We build assembly cells for a large vehicle-parts maker, which reopens our prices every January.
Each cell needs a compact air-driven rotary table, delivered on an adapter plate that fits our machine beds.

1. Volume: 12,000 a year.
2. Cost: at most EUR 110 to make, plate included, with room to fall 3% a year.
3. Motion: 190° of swing at up to 450°/s. Each end can be set from outside, down to any smaller swing. No rotary play at rest at either end.
4. Torque: 2.7 N m at 0.5 MPa and 3.2 N m at 0.6 MPa, our highest pressure.
5. Payload: a centred 2 kg disc, 120 mm across, which the unit itself stops from full speed.
6. Static loads on the table face: 363 N down, 197 N up, 196 N sideways, 5.3 N m of tilt.
7. Tools fit eight M6 threads on a 48 mm circle, a 32 H9 recess and a 4 mm pin on the 48 mm circle, midway between two threads. Two 4 mm hoses pass through the centre.
8. The bed has four M8 bolts from below on 108 x 57 mm, and two 6 mm dowels 108 mm apart. A spare unit, swapped on the plate from above, must land within 0.1 mm and 0.25°.
9. Dry, filtered air comes by 4 mm tube from our own valve, which throttles the exhaust. Air connections and angle setting are at one end; the other stands close to a wall. Our round 4 mm magnetic switches must fit on either side.
10. Room: 180 x 85 x 80 mm over everything. Mass: at most 1.9 kg.
11. The maker builds air cylinders. It can pay for tooling once, but robots do the assembly, with straight moves; nobody is there to coax seals into place or line parts up by eye.

# The design

**What the numbers ask for**

The disc has an inertia of ½ × 2 × 0.06² = 0.0036 kg m². At 450°/s (7.85 rad/s) it carries 0.111 J. Reaching that speed within 20° takes about 0.32 N m, so the 2.7 N m is for the work at the table. Stopping the disc is the harder task.

**Turning air into 190° without play**

1. *Two opposed rack pistons with a pinion between them.* A vane would fit: 28 mm outer radius, 12 mm hub radius and 19 mm height give 0.5 × 19 × (28² − 12²)/2 = 3.0 N m. But its seal has corners that leak, and its stops need an arm outside the chamber. One larger piston of 29.7 mm bore gives the torque too, but when it rests on its stop nothing loads the teeth, so the table rattles. With two, one piston rests on its stop while the other presses the teeth together. That holds against 173 N × 8.75 mm = 1.5 N m at 0.5 MPa.

2. *Bores of 21 mm, pitch radius 8.75 mm.* Each piston gives 346 mm² × 0.5 MPa = 173 N. Two give 3.0 N m, or 2.7 after a tenth for friction; at 0.6 MPa the same sum gives 3.3.

3. *Fourteen teeth of module 1.25.* One degree is 0.153 mm of piston travel, so 190° takes 29.0 mm. A 14-tooth pinion needs a profile shift of (17 − 14)/17 = 0.18 to avoid undercut; it gets 0.4.

4. *Pistons 74 mm long in a 103 mm body.* The difference is the stroke. The pinion's cavity opens each bore for 11.4 mm either side of the middle. The seals start 30 mm from the piston's middle and come no nearer than 30 − 14.5 = 15.5 mm, so none crosses that edge.

5. *Pistons of stainless steel 303.* A hardening stainless steel would carry harder teeth, but it is magnetic and would short the magnet that works the switches. The price is flank pressure, estimated at 490 MPa at 0.5 MPa and 540 at 0.6, close to what this steel can bear for long.

**Stopping the disc and setting the angle**

6. *Two M10 x 1 hydraulic absorbers through the front cover.* Rubber pads cost less, but 0.1 mm of set in a pad moves the end position by 0.65°. Here the piston pushes the rod home over 6 mm and rests on the absorber's steel nose. One turn is 6.5°, and 14.5 turns on each side bring the swing from 190° to nothing. A lock nut over a bonded washer holds and seals each one.

**Carrying the table**

7. *Two standard ball bearings.* A crossed-roller ring would be stiffer, but the cost aim rules it out. A 6906 sits under the table and a 6802 at the base, 32.5 mm apart between centres. The 196 N sideways load at the table face puts 196 × 51.5/32.5 = 311 N on the upper one. At a stop the two tooth forces add to 416 N at 0.6 MPa, of which it takes another 166 N. Tilt alone gives 163 N on each. Static ratings at these sizes are above 1 kN.

8. *One clamped ring, one floating foot.* The upper outer ring is held between body and retainer, the inner ring between pinion and table. The table stays 0.5 mm off the pinion's head, so the six M5 screws always clamp the ring. Fully tightened, they would pull with an estimated 29 kN and bring even a 10.4 mm web under their heads to 271 MPa, about the yield point of the aluminium table. So they are tightened to half, 14.5 kN: at a torque factor of 0.2 that is 14.5 kN / 6 × 0.2 × 5 mm = 2.4 N m each. It leaves 136 MPa in the web and, at a friction of 0.1, still 14.5 kN × 0.1 × 16 mm = 23 N m of grip. The pinion's 15 mm foot slides in the lower ring.

9. *A 9 mm hollow through pinion and table.* Two 4 mm hoses side by side take 8 mm.

**Both air lines at one end**

10. *Passages inside the body, crossing in the rear cover.* Each port feeds the front chamber on its own side and the rear chamber on the other. Outside pipes would need fittings at the wall end; drilled cross-holes would need plugs. Instead the extrusion carries two 4 mm passages, and the rear cover has two cast channels at different heights, closed by an inner plate. Full speed uses 2 × 346 mm² × 69 mm/s = 48 cm³/s.

11. *Push-in elbows in the 1/8 face ports.* M5 side ports meet them and are plugged; a cell can be piped from there.

**Fitting the bed**

12. *Bolts through the body.* The unit has to come off the plate from above. Feet on the covers would send every load through the cover screws and pull at the sealed joints. Two M8 bolts, 84 mm apart, hold the body to the plate from above; a centring ring and a 4 mm dowel place it. The body's centring bore is H7 and the table has at most 0.02 mm of play in its bearing: with H9 and 0.05 mm, two units could differ by 0.13 mm, over the 0.1 allowed.

13. *Aluminium flat bar, 12.7 mm thick.* In steel the plate would add about 0.58 kg, which gives 2.2 kg in all. Stock thickness leaves both faces unmachined.

**Making**

- Body: extruded 6063 with bores, passages and switch grooves; sawn, machined and anodised.
- Covers and inner plate: die-cast A380. At 12,000 a year the dies pay, and the channels come with the casting.
- Pistons: turned from cold-drawn bar, then slotted and racked from a pin hole in the nose.
- Pinion: turned 42CrMo4, teeth shaped and induction hardened, journals ground.
- Table and retainer: turned 6061, anodised.
- Push nuts: stamped from 301 strip. Gaskets and seals: moulded nitrile. Wear rings: moulded acetal.
- Plate: sawn and milled. Centring ring: turned.
- Bought: bearings, absorbers, lock nuts, washers, magnets, elbows, plugs, screws, pins and name plate.

**Assembly by straight moves**

1. Lower bearing into the body.
2. Wear rings, front seal and magnet onto each piston. The pistons enter from the front on mandrels whose pins hold the racks inwards and whose shoulders set their depth.
3. Rear seals from the rear, then push nuts. A rear seal fitted earlier would have to cross the pinion's opening.
4. Pinion with its pin hole at 60°, upper bearing, retainer.
5. Rear cover with its seal, inner plate and gasket; then the front cover.
6. Pin, table and six screws, at 2.4 N m each.
7. Absorbers, washers, lock nuts, plugs, elbows; leak test; name plate.
8. Ring and dowel into the plate; plate and two bolts.

To reset an angle, shut off and vent the air, swing the elbow aside, run the lock nut back and turn the absorber. Let the air back in slowly: with the chambers empty, the exhaust throttles can't slow the first swing. That takes a soft-start valve; whether the cells have one is to be asked of the buyer.

**Check against the brief**

- Volume: tooling is chosen for 12,000 a year.
- Cost: not costed; EUR 110 and the 3% a year are still to be shown. The extruded passages, cast channels, standard bearings and stock-thickness plate serve it.
- Swing: met, 190° down to zero.
- Speed: to be tested; torque is ample, as the disc needs 0.32 of the 2.7 N m.
- Play at rest: met for the gears, up to 1.5 N m at 0.5 MPa.
- Torque: 2.7 and 3.3 N m calculated; friction to be tested. Over the last 39° before a stop the absorber takes part of it; how much has to be worked out for the one chosen.
- Payload: missed by this sum, and to be tested. With table, pinion and pistons the energy is about 0.114 J against 0.116 J allowed. The air's push comes on top, up to 346 N × 6 mm = 2.1 J at 0.5 MPa, and must be held down by the exhaust throttles, which can't bring it to the 0.002 J left. The absorbers must be rated for 0.114 J + 416 N × 6 mm = 2.6 J a stop, and may cost more. At 69 mm/s that is an effective mass of 2 × 2.6 / 0.069² = 1,100 kg, and it has to be worked out with their maker which absorber of this size can brake it.
- Static loads: within the bearings' ratings: with 363 N down, the upper one carries at most 311 + 166 + 163 = 640 N across, against over 1 kN; the table's web, at 136 MPa under its screws alone, is to be tested.
- Tool fit and hoses: met, with eight M6 threads and a 4 mm slot on 48 mm, a 32 H9 recess, and a 9 mm bore for 8 mm of hose.
- Bed fit: the plate's M8 threads on 108 x 57 mm and 6 mm dowel holes 108 mm apart match the bed. Through play at ring and dowel, two units differ by at most 0.05 mm and 0.15°; the table's play in its bearing makes that 0.05 + 0.02 = 0.07 mm. The machining spread between bodies comes on top and may use up the 0.03 mm left, so the swap is to be tested. The spare's end angles must agree within the 0.1° left, 1/65 of an absorber turn; a way to preset them so closely is still needed. A 120 mm disc covers the bolts, so the tool comes off first.
- Air, setting and switches: met. Both connections and both absorbers are at the front, and both sides have 4.2 mm grooves for the 4 mm switches.
- Room: met, 161.7 x 75.4 x 69.7 mm of 180 x 85 x 80.
- Mass: met, about 1.63 kg of 1.9 by estimate.
- Assembly: the moves are straight, and pins line up racks and pinion. Not shown is how robots stretch the front seals from 14.8 to 20.5 mm and keep 1 mm gasket beads in 1.6 mm grooves; tools for both must be designed.

Weak spots are the unhardened rack flanks and the table's web, estimated at 136 MPa at the screw holes under the screws' 14.5 kN. Overtightened to 29 kN, they bring it to 271 MPa, about the yield point of 6061-T6. Both need an endurance test.

The model that follows has absorbers of the right size, but none chosen for 2.6 J a stop. Next:

1. Choose the absorbers and stop the disc on them at 0.6 MPa.
2. Measure the table screws' pull at 2.4 N m and load the table.
3. Swap two units on one plate and measure where they land.
4. Run the endurance test, once the buyer has named the life.
5. Cost the unit and try its seals on a robot.

All five hold up its release.

design.py (build123d, millimetres) builds the pieces and their assembly, and ends with product, the parts list, where each made piece names the folder of its shop programs. Its other words: bodies: what moves as one, the first standing still; joins: how the copies of a body hold; joints: a tree, each at 0 in the pose drawn; flexible: thin and springy; stops: copies that meet at the end of a range; couples: gears, screws, belts and cables; followers: pushed along until they touch; order: each copy with the way it comes from, and how far; show: about six seconds of the product at work; yearly: how many are made in a year; spec: the ratings, loads, sizes and flows of such a product; drives: what moves each axis; tools: tool points with their payload. Part 1 of 2:

FILE: design.py
"""The actuator is laid out lying on its base: X along it towards the rear, Y across, Z up the table's axis.
Covers, inner plate and flat seals have their own frame: x across, y up from the base, z away from the body."""

import math

from build123d import *


# Body
BODY_L, WIDTH, HEIGHT = 103, 70, 40
EDGE = 0.5  # chamfer on outside edges and lead-ins
BORE_D, BORE_Y, BORE_Z = 21, 17.8, 18.5
BORE_LEAD_L, BORE_LEAD_ANGLE = 1, 30  # lead-in for the piston seals
BORE_LEAD = BORE_LEAD_L * math.tan(math.radians(BORE_LEAD_ANGLE))
PASSAGE_D, PASSAGE_Y, PASSAGE_Z = 4, 27.5, 31.5  # air from the front cover to the rear one
GROOVE_D, GROOVE_MOUTH, GROOVE_Y, GROOVE_ZS = 4.2, 3, 32.5, (11.5, 25.5)  # take round 4 mm position switches
SIDE_RELIEF_W, SIDE_RELIEF = 6.5, 2  # the channel between each pair of switch grooves
TOP_RELIEF_W, TOP_RELIEF = 26, 0.4
BASE_RELIEF_W, BASE_RELIEF, BASE_RELIEF_Y = 7, 1, 17
CAVITY_D = 27  # the pinion's room, which opens into both bores
FLANGE_ROOM_D, FLANGE_ROOM_Z = 43, 30.5
CENTRING_D, CENTRING_DEPTH = 22, 3  # H7
MOUNT_PITCH, MOUNT_D, MOUNT_CBORE_D, MOUNT_CBORE = 84, 8.6, 14, 8.5  # for M8 cap screws
MOUNT_THREAD, MOUNT_THREAD_DEPTH = 10, 15
TOP_THREAD, TOP_THREAD_PITCH = 6, 37
TOP_THREAD_DEPTH = 6.5
SLOT_W, SLOT_RUN, SLOT_DEPTH = 4, 2, 4.5  # H9 slots for 4 mm dowels
TOP_SLOT_R, TOP_SLOT_ANGLE, BASE_SLOT_R = 39, 45, 28
LABEL_L, LABEL_H, LABEL_T, LABEL_X, LABEL_Z = 36, 8, 0.1, -30, 34

# Covers
COVER_T, COVER_EDGE, COVER_DRAFT, CORE_DRAFT = 12, 0.4, 1, 3
COVER_BACK = 0.4  # from the body's base and top, which are mounting faces: a cover floats 0.15 on its screws
COVER_H = HEIGHT - 2 * COVER_BACK
NOTCH_W = 4.8  # lets a switch through to its groove wherever the cover sits
COVER_SCREW, COVER_SCREW_L, COVER_THREAD_DEPTH = 5, 16, 11  # lengths
COVER_HOLE_D = 5.3  # ISO 273 fine
SCREW_INSET, LOW_SCREW_Y, HIGH_SCREW_Y = 5.7, 27.5, 12
HEAD_SEAT_D, HEAD_SEAT, HEAD_SEAT_EDGE = 9, 5.5, 0.3
ABSORBER_Y = 14.5
PORT_Y, PORT_Z = 25, 32
PORT_D, PORT_PITCH, PORT_DRILL, PORT_THREAD_DEPTH, PORT_DEPTH = 9.73, 0.907, 8.6, 6.5, 9.3
PORT_ORIFICE = 1.2  # passes three times the air of the fastest rated swing
SIDE_PORT, SIDE_PORT_BACK, SIDE_PORT_Z, SIDE_PORT_THREAD, SIDE_PORT_DEPTH = 5, 6.5, 33.5, 3.8, 7.5  # M5, into the face port, behind the five turns that seal it
CHAMBER_D, CHAMBER_DEPTH = 19.6, 1.5  # lets the air reach a piston at the end of its stroke
FEED_W, FEED_DEPTH = 3, 1.2  # from a port to its front chamber
FRONT_CORED, REAR_CORED = 7, 8.5  # depths of the pockets that keep the castings' walls even
CRESCENT_R, CRESCENT_W = 8.4, 2.8
CRESCENT_ARCS = [(-110, 35), (90, 110)]  # from and to, counted from the outer side: the metal round the port stays whole
POCKET_R, CAST_FILLET = 1.2, 0.5
MIDDLE_POCKET = (7.6, 13.6)  # round the head of the inner plate's screw
WEB_POCKETS = [  # right halves of the pockets below, between and above the front cover's rings
    [(22, 2.1), (22, 4.9), (13.5, 4.9), (9.3, 7.6)], [(6.2, 11.4), (3.4, BORE_Z), (6.2, 25.6)], [(7.8, 29.4), (4.2, 37.8)]]
REAR_POCKETS = [(0, 5, 40, 4), (0, 33.3, 10, 6.4), (-28.6, 17, 4.4, 5.6), (28.6, 17, 4.4, 5.6), (-9, 18.5, 10, 3), (9.5, 18.5, 11, 3)]  # x, y, width, height
RIM, INNER_T, INNER_PLAY = 1.8, 4, 0.25  # the rear cover's rim round the inner plate
RIM_GAP = 0.2  # the rim stays off the body, so that the screws clamp the inner plate
INNER_SCREW, INNER_SCREW_L, INNER_SCREW_SEAT, INNER_THREAD_DEPTH = 3, 6, 2.6, 5
CHANNEL_W, CHANNEL_DEPTH, CHANNEL_OFF, CHANNEL_END = 2.4, 3.5, 6.5, 17  # the two crossing channels
REAR_ORIFICE, TRANSFER_D = 1, 2.5

# Gaskets and passage seal, drawn free: they are squeezed by 23%
BEAD_W, BEAD_H, BEAD_GROOVE_W, BEAD_GROOVE = 1, 1.5, 1.6, 1.15
GASKET_R, EAR_R, GASKET_BAR, LOOP_R = 11.7, 3.4, 9, 3  # centre lines

# Rack and pinion
MODULE, TEETH, SHIFT, PRESSURE_ANGLE, BACKLASH = 1.25, 14, 0.4, 20, 0.05
RACK_GAPS, RACK_FLAT_L = 11, 45
SWING, OVERRUN = 190, 5
PITCH = math.pi * MODULE
PITCH_R = MODULE * TEETH / 2
TIP_R = PITCH_R + MODULE * (1 + SHIFT)
ROOT_R = TIP_R - 2.25 * MODULE
RACK_LINE = BORE_Y - PITCH_R - SHIFT * MODULE  # from the piston's axis
MM_PER_DEGREE = math.radians(PITCH_R)
PISTON_X = (SWING / 2 - OVERRUN) * MM_PER_DEGREE

# Piston; places along it count from its middle
PISTON_L, PISTON_D, FRONT_LAND = 74, 20.5, 2
NOSE_CHAMFER = 1.2  # lets the nose into the cover's recess, so that the absorber stops it and not the cover
SEAL_SEAT_D, SEAL_SEAT_Z, REAR_SEAT_L = 15, 30, 4.6
RING_SEAT_D, RING_SEAT_Z, RING_SEAT_W = 18, 28, 2.2
RING_D, RING_W, RING_GAP = 20.8, 2, 1.2
STUB_D = 8
SET_HOLE_D, SET_HOLE_R, SET_HOLE_DEPTH = 3, 4.5, 3  # in the nose, opposite the rack: a pin in it clocks the piston for cutting and for assembly
MAGNET_SLOT_W, MAGNET_FLOOR, MAGNET_D, MAGNET_T, MAGNET_STEP = 4, 4.2, 20.5, 3.8, 0.5
SEAL_W = 4.2
SEAL_SECTION = [(7.4, 0), (9.8, 0), (10.05, 1.6), (11, 3.2), (10.4, 3.7), (9.3, 2.6), (8.9, 2.6), (8.5, SEAL_W), (7.4, SEAL_W)]  # free: it is squeezed by 17%
PUSH_NUT_D, PUSH_NUT_T, CLAWS, CLAW_W, CLAW_ROOT, CLAW_ANGLE, CLAW_BEND_R, CLAW_BITE = 18, 0.25, 6, 3, 6.2, 30, 1.2, 0.12  # free

# Pinion, bearings, retainer and table; heights count from the base
LOWER_BEARING, UPPER_BEARING = (15, 24, 5), (30, 47, 9)  # 6802 and 6906: bore, outside, width
UPPER_BEARING_Z = 33.5
FOOT_D, HEAD_D = LOWER_BEARING[0] - 0.01, UPPER_BEARING[0] + 0.006  # journals: the foot slides in its ring (g5), the head is tight (k5)
UPPER_BEARING_TOP = UPPER_BEARING_Z + UPPER_BEARING[2]
HOLLOW_D = 9  # for the tool's hoses
FOOT_SHOULDER_D, FOOT_SHOULDER_Z, TEETH_Z = 17.5, 8.2, 10
FLANGE_D, FLANGE_Z, HEAD_TOP = 35, 31, 36.5  # the head is short, which leaves the table a thick web under its screws
BOSS_D, BOSS_Z = 26.6, 29  # under the flange: it stiffens the head against the pull of those screws
NECK_D, TEETH_TOP = 14.5, 25  # the teeth end in a groove for the cutter, short of the boss
RELIEF_W, RELIEF = 1, 0.25  # for the grinding wheel, at both journals' shoulders
TABLE_SCREW, TABLE_SCREW_L, TABLE_SCREWS, TABLE_SCREW_R, TABLE_SCREW_ANGLE = 5, 16, 6, 10, 30  # the pinion's head is tapped right through
PIN_D, PIN_L, PIN_R, PIN_ANGLE, PIN_DEPTH = 3, 8, 11.5, 60, 4  # the pin hole is the pinion's timing mark too
RETAINER_D, RETAINER_H, RETAINER_BORE = 67, 6.5, 40  # h9
RETAINER_NIP = 0.15  # it meets the bearing so far before the body: a ring may be 0.12 under its width
RETAINER_SCREW, RETAINER_SCREW_L, RETAINER_SCREW_R, RETAINER_SEAT_D, RETAINER_SEAT, RETAINER_THREAD_DEPTH = 5, 10, 27.5, 10, 2.8, 7
TABLE_D, TABLE_T, TABLE_TOP, TABLE_EDGE = 65, 10, 57, 1  # h9
TABLE_Z = TABLE_TOP - TABLE_T
RECESS_D, RECESS_DEPTH, WELL_D, WELL_DEPTH = 32, 4.5, 29.5, 9.6  # H9 centring recess, and the well for the screws
WELL_Z = TABLE_TOP - WELL_DEPTH
HUB_D, SPIGOT_PLAY, TABLE_PLAY = 38, 0.05, 0.02  # the table's spigot is g6 in its bearing; the retainer and the pin hole are looser
CLAMP_GAP = 0.5  # the table stays off the pinion's head, so that the screws clamp the inner ring whatever its width
TOOL_THREAD, TOOL_THREADS, TOOL_THREAD_R, TABLE_SLOT_R, TABLE_SLOT_ANGLE = 6, 8, 24, 23, 22.5
TICKS = {4.5: (0,), 3.5: (-20, -15, -10, 10, 15, 20), 2.5: (-8, -6, -4, -2, 2, 4, 6, 8)}  # each length at its angles from a tool thread
TICK_D, MARK_D, TICK_DEPTH = 1, 1.5, 0.15

# Shock absorbers and fittings
ABSORBER_D, ABSORBER_PITCH, ABSORBER_L, TAIL_D, TAIL_L = 10, 1, 46.7, 8.6, 5.4
ROD_D, ROD_STROKE, ROD_GUIDE, ROD_HEAD_D, ROD_HEAD_L = 3, 6, 6, 6, 3
WASHER_D, WASHER_T = 18, 1.6
LIP_D, LIP_BORE, LIP_T = 13.5, 9.4, 2  # the rubber in the washer, free: it is squeezed by 20% and into the thread
NUT_AF, NUT_H, NUT_RIM, NUT_CONE = 14, 9, 1.3, 2.8
NUT_TURNS = (27, -7)
ELBOW_AF, ELBOW_CORNERS, ELBOW_HEX_H, ELBOW_D, ELBOW_AXIS, ELBOW_BEND_D = 10, 11.4, 3.6, 10.4, 15.5, 8.4
ELBOW_THREAD_L, ELBOW_BORE, ELBOW_STEM_D, GUIDE_DEPTH = 5.4, 3, 6, 4  # R 1/8 enters by its gauge length of 4 and a turn and a half
SLEEVE_FROM, SLEEVE_TO, COLLAR_TO, COLLAR_D, COLLAR_T, COLLAR_NECK_D, TUBE_D, TUBE_DEPTH = 3.6, 14.6, 18.6, 10, 2, 5.8, 4, 14
ELBOW_TURNS = (-14, 180)
PLUG_AF, PLUG_H, PLUG_L, PLUG_GASKET_D, PLUG_GASKET_T = 7, 2.4, 4, 7.8, 0.5
PLUG_GASKET_FREE = 0.6  # it is squeezed by 17%
SPOT_FACE = 0.2  # takes the draft off under a plug's gasket

# Adapter plate
PLATE_L, PLATE_W, PLATE_T, PLATE_EDGE = 126, 74, 12.7, 0.3
PLATE_THREAD, PLATE_PITCH_X, PLATE_PITCH_Y, PLATE_DOWEL_D, PLATE_HOLE_D = 8, 108, 57, 6, 12.7
BOLT_L = 40
SHANK_D, SHANK_SEAT, SHANK_TIGHT, SHANK_END_GAP = 18, 4, 0.04, 0.2  # H7, for the centring ring, which is pressed in up to its head
PILOT_H, PILOT_PLAY = 2.5, 0.03  # the ring's head, in the body's centring bore and short of the lower bearing
DOWEL_L, DOWEL_DEPTH = 10, 6  # 4 m6, pressed into a blind H7 hole of the plate; it clocks the body by the pin slot in its base

COARSE = {3: 0.5, 5: 0.8, 6: 1, 8: 1.25, 10: 1.5}  # ISO 261
CLEARANCE = {3: 3.4, 5: 5.5}  # ISO 273
TAP_LEAD = 1.5  # pitches that a bottoming tap goes past the full thread; all thread depths above are of full thread
RUN_OUT = 1.6  # pitches of drilled hole under the tap
MOUTH = 0.2  # chamfer at the mouth of a tapped or reamed hole


def tap_depth(d, depth):
    return depth + TAP_LEAD * COARSE[d]


def drill_depth(d, depth):
    return tap_depth(d, depth) + RUN_OUT * COARSE[d]


def polar(r, angle):
    return r * math.cos(math.radians(angle)), r * math.sin(math.radians(angle))


def ring_of(r, count, start=0):
    return [polar(r, start + 360 * k / count) for k in range(count)]


def both_sides(*points):
    return [(side * x, y) for x, y in points for side in (1, -1)]


def slot_ends(r, angle):
    return polar(r, angle), polar(r + SLOT_RUN, angle)


BORES = both_sides((BORE_Y, BORE_Z))
PASSAGES = both_sides((PASSAGE_Y, PASSAGE_Z))
GROOVES = both_sides(*((GROOVE_Y, z) for z in GROOVE_ZS))
COVER_SCREWS = both_sides((LOW_SCREW_Y, SCREW_INSET), (HIGH_SCREW_Y, HEIGHT - SCREW_INSET))
ABSORBERS = both_sides((ABSORBER_Y, BORE_Z))
PORTS = both_sides((PORT_Y, PORT_Z))
ORIFICES = [(CHANNEL_END, BORE_Z - CHANNEL_OFF), (-CHANNEL_END, BORE_Z + CHANNEL_OFF)]
MOUNTS = both_sides((MOUNT_PITCH / 2, 0))
TOP_THREADS = both_sides((MOUNT_PITCH / 2, TOP_THREAD_PITCH / 2), (MOUNT_PITCH / 2, -TOP_THREAD_PITCH / 2))
RETAINER_HOLES = ring_of(RETAINER_SCREW_R, 4, 45)
TABLE_HOLES = ring_of(TABLE_SCREW_R, TABLE_SCREWS, TABLE_SCREW_ANGLE)
TOOL_HOLES = ring_of(TOOL_THREAD_R, TOOL_THREADS)
PIN_AT = polar(PIN_R, PIN_ANGLE)
PLATE_CORNERS = both_sides((PLATE_PITCH_X / 2, PLATE_PITCH_Y / 2), (PLATE_PITCH_X / 2, -PLATE_PITCH_Y / 2))
PLATE_DOWELS = both_sides((PLATE_PITCH_X / 2, 0))
DOWEL_AT = (BASE_SLOT_R + SLOT_RUN / 2, 0)
PORT_TAP_DEPTH = PORT_THREAD_DEPTH + TAP_LEAD * PORT_PITCH
TICK_R = TABLE_D / 2 + TICK_D / 2 - TICK_DEPTH
MARKS = ring_of(RETAINER_D / 2 + MARK_D / 2 - TICK_DEPTH, 4)

UP = (Align.CENTER, Align.CENTER, Align.MIN)
DOWN = (Align.CENTER, Align.CENTER, Align.MAX)
FRONT = Plane((-BODY_L / 2, 0, 0), x_dir=(0, -1, 0), z_dir=(-1, 0, 0))
REAR = Plane((BODY_L / 2, 0, 0), x_dir=(0, 1, 0), z_dir=(1, 0, 0))


# Features that many pieces share

def top_side(z):
    return Plane.XY.offset(z)


def under_side(z):
    """The plane at that height, facing down; its y runs the other way."""
    return Plane((0, 0, z), x_dir=(1, 0, 0), z_dir=(0, 0, -1))


def hole(d, depth, mouth=0.0):
    """Sinks a flat-bottomed hole at the current locations."""
    Cylinder(d / 2, depth, align=DOWN, mode=Mode.SUBTRACT)
    if mouth:
        Cone(d / 2, d / 2 + mouth, mouth, align=DOWN, mode=Mode.SUBTRACT)


def tapped(d, depth):
    """Sinks a blind coarse thread and the drilled hole under it."""
    hole(d, tap_depth(d, depth), MOUTH)
    hole(d - COARSE[d], drill_depth(d, depth))


def turned(*points):
    """The half section through (radius, z) points, to be revolved about Z."""
    with BuildSketch(Plane.XZ) as section:
        Polygon(*points, align=None)
    return section.sketch


def run(a, b, width, mode=Mode.ADD):
    """Draws a round-ended strip from a to b."""
    with Locations(((a[0] + b[0]) / 2, (a[1] + b[1]) / 2)):
        SlotCenterToCenter(math.dist(a, b), width, rotation=math.degrees(math.atan2(b[1] - a[1], b[0] - a[0])), mode=mode)


def drafted(outlines, z, depth, angle, floor_radius=0.0):
    """Each outline drawn from height z through depth, narrowing by the draft angle: the steel of a die."""
    solids = []
    for face in outlines.faces():
        solid = Solid.extrude(Pos(0, 0, z) * face, (0, 0, depth))
        solid = solid.draft(solid.faces().filter_by(Axis.Z, reverse=True), top_side(z) if depth > 0 else under_side(z), angle)
        floor = solid.faces().sort_by(Axis.Z)[-1 if depth > 0 else 0]
        solids.append(solid.fillet(floor_radius, floor.edges()) if floor_radius else solid)
    return solids


def hexagon(af, z, height, bevel):
    """A hexagon whose top corners are turned off."""
    corner = af / 2 / math.cos(math.radians(30)) + 0.1
    with BuildPart() as nut:
        with BuildSketch(top_side(z)):
            RegularPolygon(af / 2, 6, major_radius=False)
        extrude(amount=height)
        revolve(turned((0, z), (corner, z), (corner, z + height - bevel), (af / 2 - 0.2, z + height), (0, z + height)), Axis.Z, mode=Mode.INTERSECT)
    return nut.part


# Body

def body_section(bore_d=BORE_D):
    with BuildSketch() as section:
        Rectangle(WIDTH, HEIGHT, align=(Align.CENTER, Align.MIN))
        chamfer(section.vertices(), EDGE)
        with Locations((0, HEIGHT)):
            Rectangle(TOP_RELIEF_W, 2 * TOP_RELIEF, mode=Mode.SUBTRACT)
        with Locations(both_sides((BASE_RELIEF_Y, 0))):
            RectangleRounded(BASE_RELIEF_W, 2 * BASE_RELIEF, EDGE, mode=Mode.SUBTRACT)
        with Locations(both_sides((WIDTH / 2, BORE_Z))):
            RectangleRounded(2 * SIDE_RELIEF, SIDE_RELIEF_W, EDGE, mode=Mode.SUBTRACT)
        with Locations(GROOVES):
            Circle(GROOVE_D / 2, mode=Mode.SUBTRACT)
        with Locations(both_sides(*((WIDTH / 2, z) for z in GROOVE_ZS))):
            Rectangle(WIDTH - 2 * GROOVE_Y, GROOVE_MOUTH, mode=Mode.SUBTRACT)
            RegularPolygon(GROOVE_MOUTH / 2 + EDGE, 4, mode=Mode.SUBTRACT)
        with Locations(BORES):
            Circle(bore_d / 2, mode=Mode.SUBTRACT)
        with Locations(PASSAGES):
            Circle(PASSAGE_D / 2, mode=Mode.SUBTRACT)
    return section.sketch


def make_body():
    with BuildPart() as body:
        extrude(REAR * body_section(), amount=-BODY_L)
        with Locations(FRONT, REAR):
            with Locations(BORES):
                Cone(BORE_D / 2, BORE_D / 2 + BORE_LEAD, BORE_LEAD_L, align=DOWN, mode=Mode.SUBTRACT)
            with Locations(COVER_SCREWS):
                tapped(COVER_SCREW, COVER_THREAD_DEPTH)
        with Locations(top_side(HEIGHT)):
            hole(UPPER_BEARING[1], HEIGHT - UPPER_BEARING_Z, EDGE)
            hole(FLANGE_ROOM_D, HEIGHT - FLANGE_ROOM_Z)
            hole(CAVITY_D, HEIGHT - CENTRING_DEPTH - LOWER_BEARING[2])
            with Locations(MOUNTS):
                hole(MOUNT_CBORE_D, MOUNT_CBORE, TOP_RELIEF + MOUTH)
                hole(MOUNT_D, HEIGHT)
            with Locations(TOP_THREADS):
                tapped(TOP_THREAD, TOP_THREAD_DEPTH)
            with Locations(RETAINER_HOLES):
                tapped(RETAINER_SCREW, RETAINER_THREAD_DEPTH)
        with Locations(top_side(CENTRING_DEPTH + LOWER_BEARING[2])):
            hole(LOWER_BEARING[1], LOWER_BEARING[2], EDGE)
        with Locations(under_side(0)):
            hole(CENTRING_D, CENTRING_DEPTH, EDGE)
            with Locations(MOUNTS):
                hole(MOUNT_THREAD, tap_depth(MOUNT_THREAD, MOUNT_THREAD_DEPTH), MOUTH)
        with BuildSketch(top_side(HEIGHT)):
            run(*slot_ends(TOP_SLOT_R, TOP_SLOT_ANGLE), SLOT_W)
        extrude(amount=-SLOT_DEPTH, mode=Mode.SUBTRACT)
        with BuildSketch():
            run(*slot_ends(BASE_SLOT_R, 0), SLOT_W)
        extrude(amount=SLOT_DEPTH, mode=Mode.SUBTRACT)
    return body.part


# Flat seals

def gasket_band(width, closed):
    """Two rings, each with an ear round its air passage, tied by two bars. A closed ring shuts its ear off from the bore."""
    with BuildSketch() as band:
        with Locations((0, BORE_Z - GASKET_BAR), (0, BORE_Z + GASKET_BAR)):
            Rectangle(2 * BORE_Y, width)
        for grow, mode in ((width, Mode.ADD), (-width, Mode.SUBTRACT)):
            for bore, passage in zip(BORES, PASSAGES):
                run(bore, passage, 2 * EAR_R + grow, mode)
            with Locations(BORES):
                if closed and mode == Mode.SUBTRACT:
                    Circle(GASKET_R + width / 2)
                Circle(GASKET_R + grow / 2, mode=mode)
    return band.sketch


def leg(side, z):
    """The point at that height on a slanted channel, which runs from an air passage down to the lower channel."""
    low = BORE_Z - CHANNEL_OFF
    return side * (CHANNEL_END + (PASSAGE_Y - CHANNEL_END) * (z - low) / (PASSAGE_Z - low)), z


def passage_band(width):
    """A loop round each crossing channel, and one round the inner plate's screw between them."""
    low, high, outer, inner = BORE_Z - CHANNEL_OFF, BORE_Z + CHANNEL_OFF, 2 * LOOP_R + width, 2 * LOOP_R - width
    with BuildSketch() as rooms:
        run(leg(1, low), leg(1, PASSAGE_Z), inner)
        Polygon(leg(-1, low), leg(1, low), leg(1, high + inner / 2), leg(-1, high + inner / 2), align=None)
        run(leg(-1, low), leg(-1, PASSAGE_Z), outer, Mode.SUBTRACT)
        with Locations((0, low)):
            Rectangle(WIDTH, outer, mode=Mode.SUBTRACT)
        with Locations((0, high - LOOP_R)):
            Rectangle(WIDTH, width, mode=Mode.SUBTRACT)
        run(leg(-1, low), leg(-1, PASSAGE_Z), inner)
        run(leg(-1, low), leg(1, low), inner)
    with BuildSketch() as band:
        Polygon(leg(-1, low), leg(1, low), leg(1, high + outer / 2), leg(-1, high + outer / 2), align=None)
        run(leg(-1, low), leg(1, low), outer)
        for side in (1, -1):
            run(leg(side, low), leg(side, PASSAGE_Z), outer)
        add(rooms.sketch, mode=Mode.SUBTRACT)
    return band.sketch


def make_front_gasket():
    with BuildPart() as gasket:
        extrude(gasket_band(BEAD_W, closed=False), amount=BEAD_H)
    return gasket.part


def make_rear_gasket():
    with BuildPart() as gasket:
        extrude(gasket_band(BEAD_W, closed=True), amount=BEAD_H)
    return gasket.part


def make_passage_seal():
    with BuildPart() as seal:
        extrude(passage_band(BEAD_W), amount=BEAD_H)
    return seal.part


# Covers

def switch_notches(width):
    with BuildSketch() as notches:
        for x, y in GROOVES:
            run((x, y), (math.copysign(WIDTH / 2 + width, x), y), width)
    return notches.sketch


def cover_blank():
    """The drafted slab of either cover, with the switch grooves running through it."""
    with BuildPart() as blank:
        with BuildSketch():
            with Locations((0, HEIGHT / 2)):
                Rectangle(WIDTH, COVER_H)
        extrude(amount=COVER_T, taper=COVER_DRAFT)
        chamfer(blank.edges().filter_by(lambda edge: edge.center().Z > EDGE), COVER_EDGE)
        notches = switch_notches(NOTCH_W + 2 * COVER_T * math.tan(math.radians(COVER_DRAFT)))
        add(drafted(notches, COVER_T, -COVER_T, COVER_DRAFT), mode=Mode.SUBTRACT)
    return blank.part


def pockets(rows):
    with BuildSketch() as outlines:
        for x, y, width, height in rows:
            with Locations((x, y)):
                RectangleRounded(width, height, POCKET_R)
    return outlines.sketch


def chamber_hollows(closed):
    """The gasket's groove and the shallow room before each bore."""
    with BuildPart() as hollows:
        extrude(gasket_band(BEAD_GROOVE_W, closed), amount=BEAD_GROOVE)
        with Locations(BORES):
            Cone(CHAMBER_D / 2, CHAMBER_D / 2 - 0.15, CHAMBER_DEPTH, align=UP)
    return hollows.part


def front_cover_hollows():
    with BuildSketch() as feeds:
        for (x, y), passage in zip(BORES, PASSAGES):
            share = CRESCENT_R / math.dist((x, y), passage)
            run((x + share * (passage[0] - x), y + share * (passage[1] - y)), passage, FEED_W)
    with BuildSketch() as cored:
        for half in WEB_POCKETS:
            Polygon(*half, *((-x, y) for x, y in reversed(half)), align=None)
        fillet(cored.vertices(), POCKET_R)
        for start, end in CRESCENT_ARCS:
            for bore, first in zip(BORES, (start, 180 - end)):
                with BuildLine(mode=Mode.PRIVATE) as arc:
                    CenterArc(bore, CRESCENT_R, first, end - start)
                SlotArc(arc.edge(), CRESCENT_W)
    with BuildPart() as hollows:
        add(drafted(cored.sketch, 0, FRONT_CORED, CORE_DRAFT, CAST_FILLET))
        add(drafted(feeds.sketch, 0, FEED_DEPTH, 2 * CORE_DRAFT, CAST_FILLET / 2))
        add(chamber_hollows(closed=False))
    return hollows.part


def side_port(side):
    """The spot face of a side port, on a plane that faces outwards."""
    return Plane((side * (WIDTH / 2 - SPOT_FACE), SIDE_PORT_Z, COVER_T - SIDE_PORT_BACK), z_dir=(side, 0, 0))


def make_front_cover():
    with BuildPart() as cover:
        add(cover_blank())
        add(front_cover_hollows(), mode=Mode.SUBTRACT)
        with Locations(top_side(COVER_T)):
            with Locations(COVER_SCREWS):
                hole(HEAD_SEAT_D, HEAD_SEAT, HEAD_SEAT_EDGE)
                hole(COVER_HOLE_D, COVER_T)
            with Locations(ABSORBERS):
                hole(ABSORBER_D, COVER_T, MOUTH)
            with Locations(PORTS):
                hole(PORT_D, PORT_TAP_DEPTH, MOUTH)
                hole(PORT_DRILL, PORT_DEPTH)
            with Locations(PASSAGES):
                hole(PORT_ORIFICE, COVER_T)
        with Locations(side_port(1), side_port(-1)):
            Cylinder(HEAD_SEAT_D / 2, EDGE, align=UP, mode=Mode.SUBTRACT)
            hole(SIDE_PORT, tap_depth(SIDE_PORT, SIDE_PORT_THREAD))
            hole(SIDE_PORT - COARSE[SIDE_PORT], SIDE_PORT_DEPTH)
    return cover.part


def inner_outline(play):
    with BuildSketch() as outline:
        with Locations((0, HEIGHT / 2)):
            RectangleRounded(WIDTH - 2 * (RIM + play), COVER_H - 2 * (RIM + play), 2 - play)
    return outline.sketch


def rear_cover_hollows():
    with BuildPart() as hollows:
        add(drafted(inner_outline(0), 0, INNER_T, CORE_DRAFT))
        extrude(top_side(INNER_T) * passage_band(BEAD_GROOVE_W), amount=BEAD_GROOVE)
        for side, orifice in zip((-1, 1), ORIFICES):
            corner = leg(side, orifice[1])
            for end in (leg(side, PASSAGE_Z), orifice):
                with BuildSketch(mode=Mode.PRIVATE) as channel:
                    run(corner, end, CHANNEL_W)
                add(drafted(channel.sketch, INNER_T, CHANNEL_DEPTH, CORE_DRAFT, CAST_FILLET))
        add(drafted(pockets(REAR_POCKETS), INNER_T, REAR_CORED - INNER_T, CORE_DRAFT, CAST_FILLET))
    return hollows.part


def screw_notches(width):
    """Round each cover screw, and out to the nearer long edge."""
    with BuildSketch() as notches:
        for x, y in COVER_SCREWS:
            run((x, y), (x, y + math.copysign(2 * SCREW_INSET, y - HEIGHT / 2)), width)
    return notches.sketch


def make_rear_cover():
    with BuildPart() as cover:
        add(cover_blank())
        add(rear_cover_hollows(), mode=Mode.SUBTRACT)
        split(bisect_by=top_side(RIM_GAP))
        with Locations(top_side(COVER_T)):
            with Locations(COVER_SCREWS):
                hole(HEAD_SEAT_D, HEAD_SEAT, HEAD_SEAT_EDGE)
                hole(COVER_HOLE_D, COVER_T)
        with Locations(under_side(INNER_T)):
            with Locations((0, -BORE_Z)):
                tapped(INNER_SCREW, INNER_THREAD_DEPTH)
    return cover.part


def inner_plate_hollows():
    with BuildPart() as hollows:
        add(chamber_hollows(closed=True))
        add(drafted(pockets([(0, BORE_Z, *MIDDLE_POCKET)]), 0, INNER_SCREW_SEAT, 2 * CORE_DRAFT, CAST_FILLET))
    return hollows.part


def inner_plate_blank():
    with BuildPart() as plate:
        add(drafted(inner_outline(INNER_PLAY), 0, INNER_T, CORE_DRAFT))
        for notches in (screw_notches(CLEARANCE[COVER_SCREW] + 0.3), switch_notches(NOTCH_W + 0.4)):
            add(drafted(notches, INNER_T, -INNER_T, 2 * COVER_DRAFT), mode=Mode.SUBTRACT)
    return plate.part


def make_inner_plate():
    with BuildPart() as plate:
        add(inner_plate_blank())
        add(inner_plate_hollows(), mode=Mode.SUBTRACT)
        with Locations(top_side(INNER_T)):
            with Locations(PASSAGES):
                hole(TRANSFER_D, INNER_T)
            with Locations(ORIFICES):
                hole(REAR_ORIFICE, INNER_T)
            with Locations((0, BORE_Z)):
                hole(CLEARANCE[INNER_SCREW], INNER_T)
    return plate.part


# Piston: its axis is z, rear end up; the rack faces +x

def make_rack_piston():
    end, r, stub_z = PISTON_L / 2, PISTON_D / 2, SEAL_SEAT_Z + REAR_SEAT_L
    seat, flank = SEAL_SEAT_D / 2, math.tan(math.radians(PRESSURE_ANGLE))
    with BuildPart() as piston:
        revolve(turned(
            (0, -end), (r - NOSE_CHAMFER, -end), (r, NOSE_CHAMFER - end), (r, FRONT_LAND - end), (seat, FRONT_LAND - end), (seat, -SEAL_SEAT_Z), (r, -SEAL_SEAT_Z),
            (r, SEAL_SEAT_Z), (seat, SEAL_SEAT_Z), (seat, stub_z - 0.3), (seat - 0.3, stub_z), (STUB_D / 2, stub_z), (STUB_D / 2, end - 0.3), (STUB_D / 2 - 0.3, end), (0, end)), Axis.Z)
        with BuildSketch(Plane.XZ):
            with Locations((RING_SEAT_D / 2, RING_SEAT_Z), (RING_SEAT_D / 2, -RING_SEAT_Z)):
                Rectangle(r, RING_SEAT_W, align=(Align.MIN, Align.CENTER))
        revolve(axis=Axis.Z, mode=Mode.SUBTRACT)
        with BuildSketch(Plane.XZ):
            with Locations((RACK_LINE + MODULE, 0)):
                Rectangle(r, RACK_FLAT_L, align=(Align.MIN, Align.CENTER))
            half = (PITCH / 2 + BACKLASH) / 2
            floor, mouth = half - 1.25 * MODULE * flank, half + 2 * MODULE * flank
            with Locations([(RACK_LINE, (k - (RACK_GAPS - 1) / 2) * PITCH) for k in range(RACK_GAPS)]):
                Polygon((-1.25 * MODULE, -floor), (2 * MODULE, -mouth), (2 * MODULE, mouth), (-1.25 * MODULE, floor), align=None)
            with Locations((-MAGNET_FLOOR, 0)):
                Rectangle(r, MAGNET_SLOT_W, align=(Align.MAX, Align.CENTER))
        extrude(amount=r, both=True, mode=Mode.SUBTRACT)
        with Locations(under_side(-end)):
            with Locations((-SET_HOLE_R, 0)):
                hole(SET_HOLE_D, SET_HOLE_DEPTH, MOUTH)
    return piston.part


def make_piston_seal():
    with BuildPart() as seal:
        revolve(turned(*SEAL_SECTION), Axis.Z)
    return seal.part


def make_wear_ring():
    with BuildPart() as ring:
        with BuildSketch():
            Circle(RING_D / 2)
            Circle(RING_SEAT_D / 2, mode=Mode.SUBTRACT)
            Rectangle(RING_GAP, RING_D, align=(Align.CENTER, Align.MIN), mode=Mode.SUBTRACT)
        extrude(amount=RING_W / 2, both=True)
    return ring.part


def claw_leg():
    """The straight length of a push nut's claw beyond its bend."""
    turn = math.radians(CLAW_ANGLE)
    return (CLAW_ROOT - (CLAW_BEND_R + PUSH_NUT_T) * math.sin(turn) - STUB_D / 2 + CLAW_BITE) / math.cos(turn)


def make_push_nut():
    centre, way = Vector(CLAW_ROOT, PUSH_NUT_T + CLAW_BEND_R), Vector(*polar(claw_leg(), 180 - CLAW_ANGLE))
    with BuildPart() as nut:
        with BuildSketch():
            Circle(PUSH_NUT_D / 2)
            RegularPolygon(CLAW_ROOT, CLAWS, major_radius=False, rotation=180 / CLAWS, mode=Mode.SUBTRACT)
        extrude(amount=PUSH_NUT_T)
        with BuildSketch(Plane.XZ):
            with BuildLine():
                outer = CenterArc(centre, CLAW_BEND_R + PUSH_NUT_T, 270, -CLAW_ANGLE)
                inner = CenterArc(centre, CLAW_BEND_R, 270, -CLAW_ANGLE)
                Polyline(outer @ 1, outer @ 1 + way, inner @ 1 + way, inner @ 1)
                Line(outer @ 0, inner @ 0)
            make_face()
        claw = extrude(amount=CLAW_W / 2, both=True, mode=Mode.PRIVATE)
        with PolarLocations(0, CLAWS):
            add(claw)
    return nut.part


def make_magnet():
    with BuildPart() as magnet:
        Cylinder(MAGNET_D / 2 - MAGNET_STEP, MAGNET_T)
        Cylinder(MAGNET_D / 2, MAGNET_T / 2, align=UP)
        split(bisect_by=Plane.YZ.offset(-MAGNET_FLOOR), keep=Keep.BOTTOM)
    return magnet.part


# Pinion, retainer and table

def tooth_gap():
    """The gap between two teeth, about +x: involute flanks down to the base circle, then straight in."""
    pressure = math.radians(PRESSURE_ANGLE)
    base = PITCH_R * math.cos(pressure)
    gap = PITCH / 2 - 2 * SHIFT * MODULE * math.tan(pressure) + BACKLASH

    def flank(r, side):
        roll = math.acos(min(base / r, 1))
        return polar(r, side * math.degrees(gap / 2 / PITCH_R + math.tan(roll) - roll - math.tan(pressure) + pressure))

    radii = [base + (TIP_R - base) * k / 6 for k in range(7)]
    with BuildSketch() as outline:
        with BuildLine():
            for side in (1, -1):
                Line(flank(ROOT_R, side), flank(base, side))
                Spline([flank(r, side) for r in radii])
            ThreePointArc(flank(ROOT_R, 1), (ROOT_R, 0), flank(ROOT_R, -1))
            Polyline(flank(TIP_R, 1), (TIP_R + 2 * MODULE, 0), flank(TIP_R, -1))
        make_face()
    return outline.sketch


def make_pinion():
    foot, head, bore = FOOT_D / 2, HEAD_D / 2, HOLLOW_D / 2
    with BuildPart() as pinion:
        revolve(turned(
            (bore, CENTRING_DEPTH + EDGE), (bore + EDGE, CENTRING_DEPTH), (foot - EDGE, CENTRING_DEPTH), (foot, CENTRING_DEPTH + EDGE),
            (foot, FOOT_SHOULDER_Z), (FOOT_SHOULDER_D / 2, FOOT_SHOULDER_Z), (TIP_R, TEETH_Z), (TIP_R, TEETH_TOP), (NECK_D / 2, TEETH_TOP),
            (NECK_D / 2, BOSS_Z), (BOSS_D / 2, BOSS_Z), (BOSS_D / 2, FLANGE_Z), (FLANGE_D / 2, FLANGE_Z), (FLANGE_D / 2, UPPER_BEARING_Z), (head, UPPER_BEARING_Z),
            (head, HEAD_TOP - EDGE), (head - EDGE, HEAD_TOP), (bore + EDGE, HEAD_TOP), (bore, HEAD_TOP - EDGE)), Axis.Z)
        with BuildSketch(Plane.XZ):
            with Locations((foot - RELIEF, FOOT_SHOULDER_Z - RELIEF_W), (head - RELIEF, UPPER_BEARING_Z)):
                Rectangle(2 * RELIEF, RELIEF_W, align=(Align.MIN, Align.MIN))
        revolve(axis=Axis.Z, mode=Mode.SUBTRACT)
        with BuildSketch(top_side(FOOT_SHOULDER_Z)):
            with PolarLocations(0, TEETH, start_angle=180 / TEETH):
                add(tooth_gap())
        extrude(amount=TEETH_TOP - FOOT_SHOULDER_Z, mode=Mode.SUBTRACT)
        with Locations(top_side(HEAD_TOP)):
            with Locations(TABLE_HOLES):
                hole(TABLE_SCREW, HEAD_TOP - BOSS_Z, MOUTH)
            with Locations(PIN_AT):
                hole(PIN_D, PIN_DEPTH, MOUTH)
                hole(PIN_D - 0.2, PIN_DEPTH + 0.6)
    return pinion.part


def make_retainer():
    r, bore, seat = RETAINER_D / 2, RETAINER_BORE / 2, (UPPER_BEARING[1] + SPIGOT_PLAY) / 2
    foot, ring_top = RETAINER_NIP, UPPER_BEARING_TOP - HEIGHT
    with BuildPart() as retainer:
        revolve(turned(
            (seat + 0.3, foot), (r - 0.3, foot), (r, foot + 0.3), (r, RETAINER_H - 0.3), (r - 0.3, RETAINER_H), (bore + 0.3, RETAINER_H),
            (bore, RETAINER_H - 0.3), (bore, ring_top), (seat, ring_top), (seat, foot + 0.3)), Axis.Z)
        with Locations(top_side(RETAINER_H)):
            with Locations(RETAINER_HOLES):
                hole(RETAINER_SEAT_D, RETAINER_SEAT)
                hole(CLEARANCE[RETAINER_SCREW], RETAINER_H)
            with Locations(MARKS):
                hole(MARK_D, RETAINER_H)
    return retainer.part


def make_table():
    r, spigot, foot, floor = TABLE_D / 2, (UPPER_BEARING[0] - TABLE_PLAY) / 2, HEAD_TOP + CLAMP_GAP, TABLE_TOP - RECESS_DEPTH
    with BuildPart() as table:
        revolve(turned(
            (HOLLOW_D / 2, foot), (spigot - EDGE, foot), (spigot, foot + EDGE), (spigot, UPPER_BEARING_TOP), (FLANGE_D / 2, UPPER_BEARING_TOP),
            (HUB_D / 2, UPPER_BEARING_TOP + (HUB_D - FLANGE_D) / 2), (HUB_D / 2, TABLE_Z), (r - 0.3, TABLE_Z), (r, TABLE_Z + 0.3),
            (r, TABLE_TOP - TABLE_EDGE), (r - TABLE_EDGE, TABLE_TOP), (RECESS_D / 2 + EDGE, TABLE_TOP), (RECESS_D / 2, TABLE_TOP - EDGE),
            (RECESS_D / 2, floor), (WELL_D / 2, floor), (WELL_D / 2, WELL_Z), (HOLLOW_D / 2, WELL_Z)), Axis.Z)
        with Locations(top_side(TABLE_TOP)):
            with Locations(TOOL_HOLES):
                hole(TOOL_THREAD, TABLE_T, MOUTH)
            with Locations(TABLE_HOLES):
                hole(CLEARANCE[TABLE_SCREW], TABLE_TOP - foot)
        with BuildSketch(top_side(TABLE_TOP)):
            run(*slot_ends(TABLE_SLOT_R, TABLE_SLOT_ANGLE), SLOT_W)
        extrude(amount=-SLOT_DEPTH, mode=Mode.SUBTRACT)
        with Locations(under_side(foot)):
            with Locations((PIN_AT[0], -PIN_AT[1])):
                hole(PIN_D + SPIGOT_PLAY, PIN_DEPTH, MOUTH)
                hole(PIN_D - 0.2, PIN_DEPTH + 0.6)
        with Locations(under_side(TABLE_Z)):
            for length, angles in TICKS.items():
                with Locations([tick for angle in angles for tick in ring_of(TICK_R, TOOL_THREADS, angle)]):
                    hole(TICK_D, length)
    return table.part


def make_adapter_plate():
    with BuildPart() as plate:
        Box(PLATE_L, PLATE_W, PLATE_T, align=DOWN)
        chamfer(plate.edges(), PLATE_EDGE)
        with Locations(top_side(0), under_side(-PLATE_T)):
            with Locations(PLATE_CORNERS + MOUNTS):
                hole(PLATE_THREAD, PLATE_T, MOUTH)
            with Locations(PLATE_DOWELS):
                hole(PLATE_DOWEL_D, PLATE_T, MOUTH)
            hole(PLATE_HOLE_D, PLATE_T, PLATE_EDGE)
        hole(SHANK_D, SHANK_SEAT, EDGE)
        with Locations(DOWEL_AT):
            hole(SLOT_W, DOWEL_DEPTH, MOUTH)
            hole(SLOT_W - 0.2, DOWEL_DEPTH + 0.6)
    return plate.part


def make_centring_ring():
    """Its head stands on the plate, at z = 0."""
    bore, stem, head, foot = PLATE_HOLE_D / 2, (SHANK_D + SHANK_TIGHT) / 2, (CENTRING_D - PILOT_PLAY) / 2, SHANK_END_GAP - SHANK_SEAT
    with BuildPart() as ring:
        revolve(turned(
            (bore, foot + MOUTH), (bore + MOUTH, foot), (stem - EDGE, foot), (stem, foot + EDGE), (stem, 0), (head, 0),
            (head, PILOT_H - EDGE), (head - EDGE, PILOT_H), (bore + MOUTH, PILOT_H), (bore, PILOT_H - MOUTH)), Axis.Z)
    return ring.part


# Bought parts

def shank(d, length):
    tip = 0.12 * d if d < 5 else 0.6
    return turned((0, -length), (d / 2 - tip, -length), (d / 2, tip - length), (d / 2, 0), (0, 0))


def make_cap_screw(d, length):
    """ISO 4762"""
    head, key = {5: (8.5, 4), 8: (13, 6)}[d]
    with BuildPart() as screw:
        Cylinder(head / 2, d, align=UP)
        chamfer(screw.edges().sort_by(Axis.Z)[-1], d / 12)
        revolve(shank(d, length), Axis.Z)
        with BuildSketch(top_side(d)):
            RegularPolygon(key / 2, 6, major_radius=False)
        extrude(amount=-0.55 * d, mode=Mode.SUBTRACT)
    return screw.part


def domed_head(d, rim, height, top):
    with BuildSketch(Plane.XZ) as section:
        with BuildLine():
            Polyline((top / 2, height), (0, height), (0, 0), (d / 2, 0), (d / 2, rim))
            RadiusArc((top / 2, height), (d / 2, rim), 0.55 * d)
        make_face()
    return section.sketch


def make_button_screw():
    """ISO 7380 M5"""
    with BuildPart() as screw:
        revolve(domed_head(9.5, 0.4, 2.75, 3.8), Axis.Z)
        revolve(shank(RETAINER_SCREW, RETAINER_SCREW_L), Axis.Z)
        with BuildSketch(top_side(2.75)):
            RegularPolygon(1.5, 6, major_radius=False)
        extrude(amount=-1.6, mode=Mode.SUBTRACT)
    return screw.part


def make_pan_screw():
    """ISO 7045 M3"""
    with BuildPart() as screw:
        revolve(domed_head(5.6, 1.1, 2.4, 3.2), Axis.Z)
        revolve(shank(INNER_SCREW, INNER_SCREW_L), Axis.Z)
        with BuildSketch(top_side(2.4)):
            Rectangle(3, 0.6)
            Rectangle(0.6, 3)
        extrude(amount=-1.4, mode=Mode.SUBTRACT)
    return screw.part


def make_pin(d, length):
    """ISO 2338"""
    with BuildPart() as pin:
        Cylinder(d / 2, length, align=UP)
        chamfer(pin.edges().filter_by(GeomType.CIRCLE), d / 10)
    return pin.part


def make_inner_ring(bore, outside, width):
    with BuildPart() as ring:
        Cylinder(bore / 2 + 0.16 * (outside - bore), width, align=UP)
        Cylinder(bore / 2, width, align=UP, mode=Mode.SUBTRACT)
        chamfer(ring.edges().filter_by(GeomType.CIRCLE).group_by(SortBy.RADIUS)[0], 0.3)
    return ring.part


def make_outer_ring(bore, outside, width):
    """With the balls and both shields."""
    land = 0.16 * (outside - bore)
    with BuildPart() as ring:
        Cylinder(outside / 2, width, align=UP)
        chamfer(ring.edges().filter_by(GeomType.CIRCLE), 0.3)
        with Locations(top_side(width), under_side(0)):
            hole(outside - 2 * land, 0.3)
            hole(bore + 2 * land + 0.06, width)
    return ring.part


def make_absorber():
    """Its nose is at z = 0. With the air off it is set by its plain tail."""
    r, tail, neck = ABSORBER_D / 2, TAIL_D / 2, ABSORBER_L - TAIL_L
    with BuildPart() as absorber:
        revolve(turned((0, 0), (r - 0.6, 0), (r, 0.6), (r, neck - 0.6), (tail, neck), (tail, ABSORBER_L - 0.4), (tail - 0.4, ABSORBER_L), (0, ABSORBER_L)), Axis.Z)
        with Locations(top_side(ABSORBER_L)):
            hole(3, 0.6, 0.3)
        with Locations(top_side(ABSORBER_L - 0.6)):
            Box(2, 0.5, 1.6, mode=Mode.SUBTRACT)
            Box(0.5, 2, 1.6, mode=Mode.SUBTRACT)
        Cylinder(ROD_D / 2 + 0.02, ROD_GUIDE, align=UP, mode=Mode.SUBTRACT)
        with Locations(top_side(ROD_GUIDE)):
            Cylinder(ROD_HEAD_D / 2 + 0.02, ROD_STROKE + ROD_HEAD_L, align=UP, mode=Mode.SUBTRACT)
    return absorber.part


def make_absorber_rod():
    """Its tip is at z = 0."""
    with BuildPart() as rod:
        Cylinder(ROD_D / 2, ROD_STROKE + ROD_GUIDE, align=UP)
        chamfer(rod.edges().sort_by(Axis.Z)[0], 0.2)
        with Locations(top_side(ROD_STROKE + ROD_GUIDE)):
            Cylinder(ROD_HEAD_D / 2, ROD_HEAD_L, align=UP)
    return rod.part


def make_seal_washer():
    with BuildPart() as washer:
        Cylinder(WASHER_D / 2, WASHER_T, align=UP)
        chamfer(washer.edges().filter_by(GeomType.CIRCLE), 0.2)
        Cylinder(LIP_D / 2, WASHER_T, align=UP, mode=Mode.SUBTRACT)
    return washer.part


def make_seal_washer_lip():
    proud = (LIP_T - WASHER_T) / 2
    with BuildPart() as lip:
        revolve(turned((LIP_BORE / 2, -proud), (LIP_D / 2 - 1, -proud), (LIP_D / 2, 2 * proud), (LIP_D / 2, WASHER_T - 2 * proud), (LIP_D / 2 - 1, WASHER_T + proud), (LIP_BORE / 2, WASHER_T + proud)), Axis.Z)
    return lip.part


def make_lock_nut():
    r = WASHER_D / 2
    with BuildPart() as nut:
        revolve(turned((0, 0), (r - 0.2, 0), (r, 0.2), (r, NUT_RIM), (NUT_AF / 2 - 0.4, NUT_CONE), (0, NUT_CONE)), Axis.Z)
        add(hexagon(NUT_AF, NUT_RIM, NUT_H - NUT_RIM, 0.8))
        with Locations(top_side(NUT_H)):
            hole(ABSORBER_D, NUT_H, 0.4)
    return nut.part


def make_plug():
    with BuildPart() as plug:
        revolve(shank(SIDE_PORT, PLUG_L), Axis.Z)
        add(hexagon(PLUG_AF, 0, PLUG_H, 0.5))
        with Locations(top_side(PLUG_H)):
            Box(1, 2 * PLUG_AF, 2, mode=Mode.SUBTRACT)
    return plug.part


def make_plug_gasket():
    with BuildPart() as gasket:
        Cylinder(PLUG_GASKET_D / 2, PLUG_GASKET_FREE, align=UP)
        Cylinder(SIDE_PORT / 2, PLUG_GASKET_FREE, align=UP, mode=Mode.SUBTRACT)
    return gasket.part


def make_elbow_base():
    """It screws into the port up to z = 0; the body swivels on its stem."""
    with BuildPart() as base:
        revolve(shank(PORT_D, ELBOW_THREAD_L), Axis.Z)
        add(hexagon(ELBOW_AF, 0, ELBOW_HEX_H, 0.5))
        Cylinder(ELBOW_CORNERS / 2, 2 * ELBOW_AXIS, mode=Mode.INTERSECT)
        Cylinder(ELBOW_STEM_D / 2, ELBOW_AXIS - ELBOW_D / 2, align=UP)
        Cylinder(ELBOW_BORE / 2, 2 * ELBOW_AXIS, mode=Mode.SUBTRACT)
    return base.part


ELBOW_ARM = Plane.YZ.shift_origin((0, 0, ELBOW_AXIS))

def make_elbow_body():
    with BuildPart() as elbow:
        with Locations(top_side(ELBOW_HEX_H)):
            Cylinder(ELBOW_D / 2, ELBOW_AXIS - ELBOW_HEX_H, align=UP)
        fillet(elbow.edges().sort_by(Axis.Z)[-1], 0.4)
        with BuildSketch(ELBOW_ARM):
            Circle(ELBOW_BEND_D / 2)
        extrude(amount=SLEEVE_FROM)
        with Locations(ELBOW_ARM):
            Sphere(ELBOW_BEND_D / 2)
        with BuildPart(ELBOW_ARM.offset(SLEEVE_FROM)) as sleeve:
            Cylinder(ELBOW_D / 2 - 0.05, SLEEVE_TO - SLEEVE_FROM, align=UP)
            fillet(sleeve.edges().filter_by(GeomType.CIRCLE), 0.5)
        Cylinder(ELBOW_STEM_D / 2, ELBOW_AXIS - ELBOW_D / 2, align=UP, mode=Mode.SUBTRACT)
        Cylinder(ELBOW_BORE / 2 + 0.1, ELBOW_AXIS + ELBOW_BORE / 2 + 0.3, align=UP, mode=Mode.SUBTRACT)
        with Locations(ELBOW_ARM.offset(SLEEVE_TO)):
            hole(ELBOW_BORE, SLEEVE_TO)
            hole(TUBE_D, TUBE_DEPTH - COLLAR_TO + SLEEVE_TO)
            hole(ELBOW_BEND_D, GUIDE_DEPTH)
    return elbow.part


def make_elbow_guide():
    """The steel ring that holds the chuck and guides the collar."""
    with BuildPart() as guide:
        with BuildSketch(ELBOW_ARM.offset(SLEEVE_TO - GUIDE_DEPTH)):
            Circle(ELBOW_BEND_D / 2)
            Circle(COLLAR_NECK_D / 2, mode=Mode.SUBTRACT)
        extrude(amount=GUIDE_DEPTH + 0.4)
    return guide.part


def make_elbow_collar():
    with BuildPart() as collar:
        with Locations(ELBOW_ARM.offset(COLLAR_TO)):
            Cylinder(COLLAR_D / 2, COLLAR_T, align=DOWN)
            fillet(collar.edges().filter_by(GeomType.CIRCLE), 0.6)
            Cylinder(COLLAR_NECK_D / 2, COLLAR_TO - SLEEVE_TO + GUIDE_DEPTH, align=DOWN)
            hole(TUBE_D, COLLAR_TO, 0.4)
    return collar.part


def make_name_plate():
    with BuildPart() as label:
        with BuildSketch():
            RectangleRounded(LABEL_L, LABEL_H, 0.8)
        extrude(amount=LABEL_T)
    return label.part


# Places. Side A is +Y: its port turns the table clockwise, its absorber sets the anticlockwise end.
STAND = Plane((0, 0, BODY_L / 2 + COVER_T), x_dir=(0, 0, -1), z_dir=(0, 1, 0)).location
AT_FRONT, AT_REAR = STAND * FRONT.location, STAND * REAR.location
PISTONS = [STAND * Plane((-side * PISTON_X, side * BORE_Y, BORE_Z), x_dir=(0, -side, 0), z_dir=(1, 0, 0)).location for side in (1, -1)]
AT_ABSORBERS = [AT_FRONT * Pos(-x, y) for x, y in ABSORBERS]
AT_PORTS = [AT_FRONT * Pos(-x, y, COVER_T) for x, y in PORTS]
AT_ELBOWS = [port * Rot(0, 0, turn) for port, turn in zip(AT_PORTS, ELBOW_TURNS)]
AT_PLUGS = [AT_FRONT * side_port(side).location for side in (-1, 1)]
ROD_LEFT = (BODY_L - PISTON_L) / 2 - PISTON_X  # what remains of rod A's stroke
SQUEEZE = BEAD_H - BEAD_GROOVE

if __name__ == "__main__":
    piston, piston_seal, wear_ring, push_nut, magnet = make_rack_piston(), make_piston_seal(), make_wear_ring(), make_push_nut(), make_magnet()
    cover_screw, table_screw, bolt = make_cap_screw(COVER_SCREW, COVER_SCREW_L), make_cap_screw(TABLE_SCREW, TABLE_SCREW_L), make_cap_screw(PLATE_THREAD, BOLT_L)
    absorber, rod, washer, lip, nut = make_absorber(), make_absorber_rod(), make_seal_washer(), make_seal_washer_lip(), make_lock_nut()
    plug, plug_gasket, button = make_plug(), make_plug_gasket(), make_button_screw()
    elbow_base, elbow_body, elbow_guide, elbow_collar = make_elbow_base(), make_elbow_body(), make_elbow_guide(), make_elbow_collar()
    assembly = Compound(children=[
        STAND * make_body(),  # Body-1
        STAND * make_adapter_plate(),  # Adapter plate-1
        STAND * make_centring_ring(),  # Centring ring-1
        STAND * Pos(*DOWEL_AT, -DOWEL_DEPTH) * make_pin(SLOT_W, DOWEL_L),  # Plate dowel-1
        *[STAND * Pos(x, y, HEIGHT - MOUNT_CBORE) * bolt for x, y in MOUNTS],  # Mounting bolt
        STAND * Pos(LABEL_X, -WIDTH / 2, LABEL_Z) * Rot(90, 0, 0) * make_name_plate(),  # Name plate-1
        AT_FRONT * make_front_cover(),  # Front cover-1
        AT_FRONT * Pos(0, 0, -SQUEEZE) * make_front_gasket(),  # Front gasket-1
        AT_REAR * make_rear_cover(),  # Rear cover-1
        AT_REAR * make_inner_plate(),  # Inner plate-1
        AT_REAR * Pos(0, 0, -SQUEEZE) * make_rear_gasket(),  # Rear gasket-1
        AT_REAR * Pos(0, 0, INNER_T - SQUEEZE) * make_passage_seal(),  # Passage seal-1
        AT_REAR * Pos(0, BORE_Z, INNER_SCREW_SEAT) * Rot(180, 0, 0) * make_pan_screw(),  # Inner plate screw-1
        *[end * Pos(x, y, COVER_T - HEAD_SEAT) * cover_screw for end in (AT_FRONT, AT_REAR) for x, y in COVER_SCREWS],  # Cover screw
        *[place * piston for place in PISTONS],  # Rack piston
        *[place * Rot(flip, 0, 0) * Pos(0, 0, SEAL_SEAT_Z) * piston_seal for place in PISTONS for flip in (180, 0)],  # Piston seal
        *[place * Pos(0, 0, z) * wear_ring for place in PISTONS for z in (-RING_SEAT_Z, RING_SEAT_Z)],  # Wear ring
        *[place * Pos(0, 0, SEAL_SEAT_Z + REAR_SEAT_L) * push_nut for place in PISTONS],  # Push nut
        *[place * magnet for place in PISTONS],  # Magnet
        STAND * make_pinion(),  # Pinion-1
        STAND * Pos(0, 0, CENTRING_DEPTH) * make_outer_ring(*LOWER_BEARING),  # Lower bearing outer ring-1
        STAND * Pos(0, 0, CENTRING_DEPTH) * make_inner_ring(*LOWER_BEARING),  # Lower bearing inner ring-1
        STAND * Pos(0, 0, UPPER_BEARING_Z) * make_outer_ring(*UPPER_BEARING),  # Upper bearing outer ring-1
        STAND * Pos(0, 0, UPPER_BEARING_Z) * make_inner_ring(*UPPER_BEARING),  # Upper bearing inner ring-1
        STAND * Pos(0, 0, HEIGHT) * make_retainer(),  # Retainer-1
        *[STAND * Pos(x, y, HEIGHT + RETAINER_H - RETAINER_SEAT) * button for x, y in RETAINER_HOLES],  # Retainer screw
        STAND * Pos(*PIN_AT, HEAD_TOP - PIN_DEPTH) * make_pin(PIN_D, PIN_L),  # Parallel pin-1
        STAND * make_table(),  # Table-1
        *[STAND * Pos(x, y, WELL_Z) * table_screw for x, y in TABLE_HOLES],  # Table screw
        *[place * absorber for place in AT_ABSORBERS],  # Shock absorber
        *[place * Pos(0, 0, -out) * rod for place, out in zip(AT_ABSORBERS, (ROD_LEFT, ROD_STROKE))],  # Absorber rod
        *[place * Pos(0, 0, COVER_T) * washer for place in AT_ABSORBERS],  # Seal washer
        *[place * Pos(0, 0, COVER_T) * lip for place in AT_ABSORBERS],  # Seal washer lip
        *[place * Pos(0, 0, COVER_T + WASHER_T) * Rot(0, 0, turn) * nut for place, turn in zip(AT_ABSORBERS, NUT_TURNS)],  # Lock nut
        *[place * plug_gasket for place in AT_PLUGS],  # Plug gasket
        *[place * Pos(0, 0, PLUG_GASKET_T) * plug for place in AT_PLUGS],  # Port plug
        *[place * elbow_base for place in AT_PORTS],  # Elbow base
        *[place * elbow_body for place in AT_ELBOWS],  # Elbow body
        *[place * elbow_guide for place in AT_ELBOWS],  # Elbow guide
        *[place * elbow_collar for place in AT_ELBOWS],  # Elbow collar
    ])


def point(x, y, z):
    """A point of the lying actuator, as it stands."""
    return [round(v, 3) for v in (STAND * Pos(x, y, z)).position]


def copies(name, *numbers):
    return [f"{name}-{n}" for n in numbers]


def thread(male, d, pitch, start, end):
    return {"male": male, "d": d, "pitch": pitch, "from": [0, 0, start], "to": [0, 0, end]}


def piston_parts(n):
    return [f"Rack piston-{n}", f"Push nut-{n}", f"Magnet-{n}", *copies("Piston seal", 2 * n - 1, 2 * n), *copies("Wear ring", 2 * n - 1, 2 * n)]
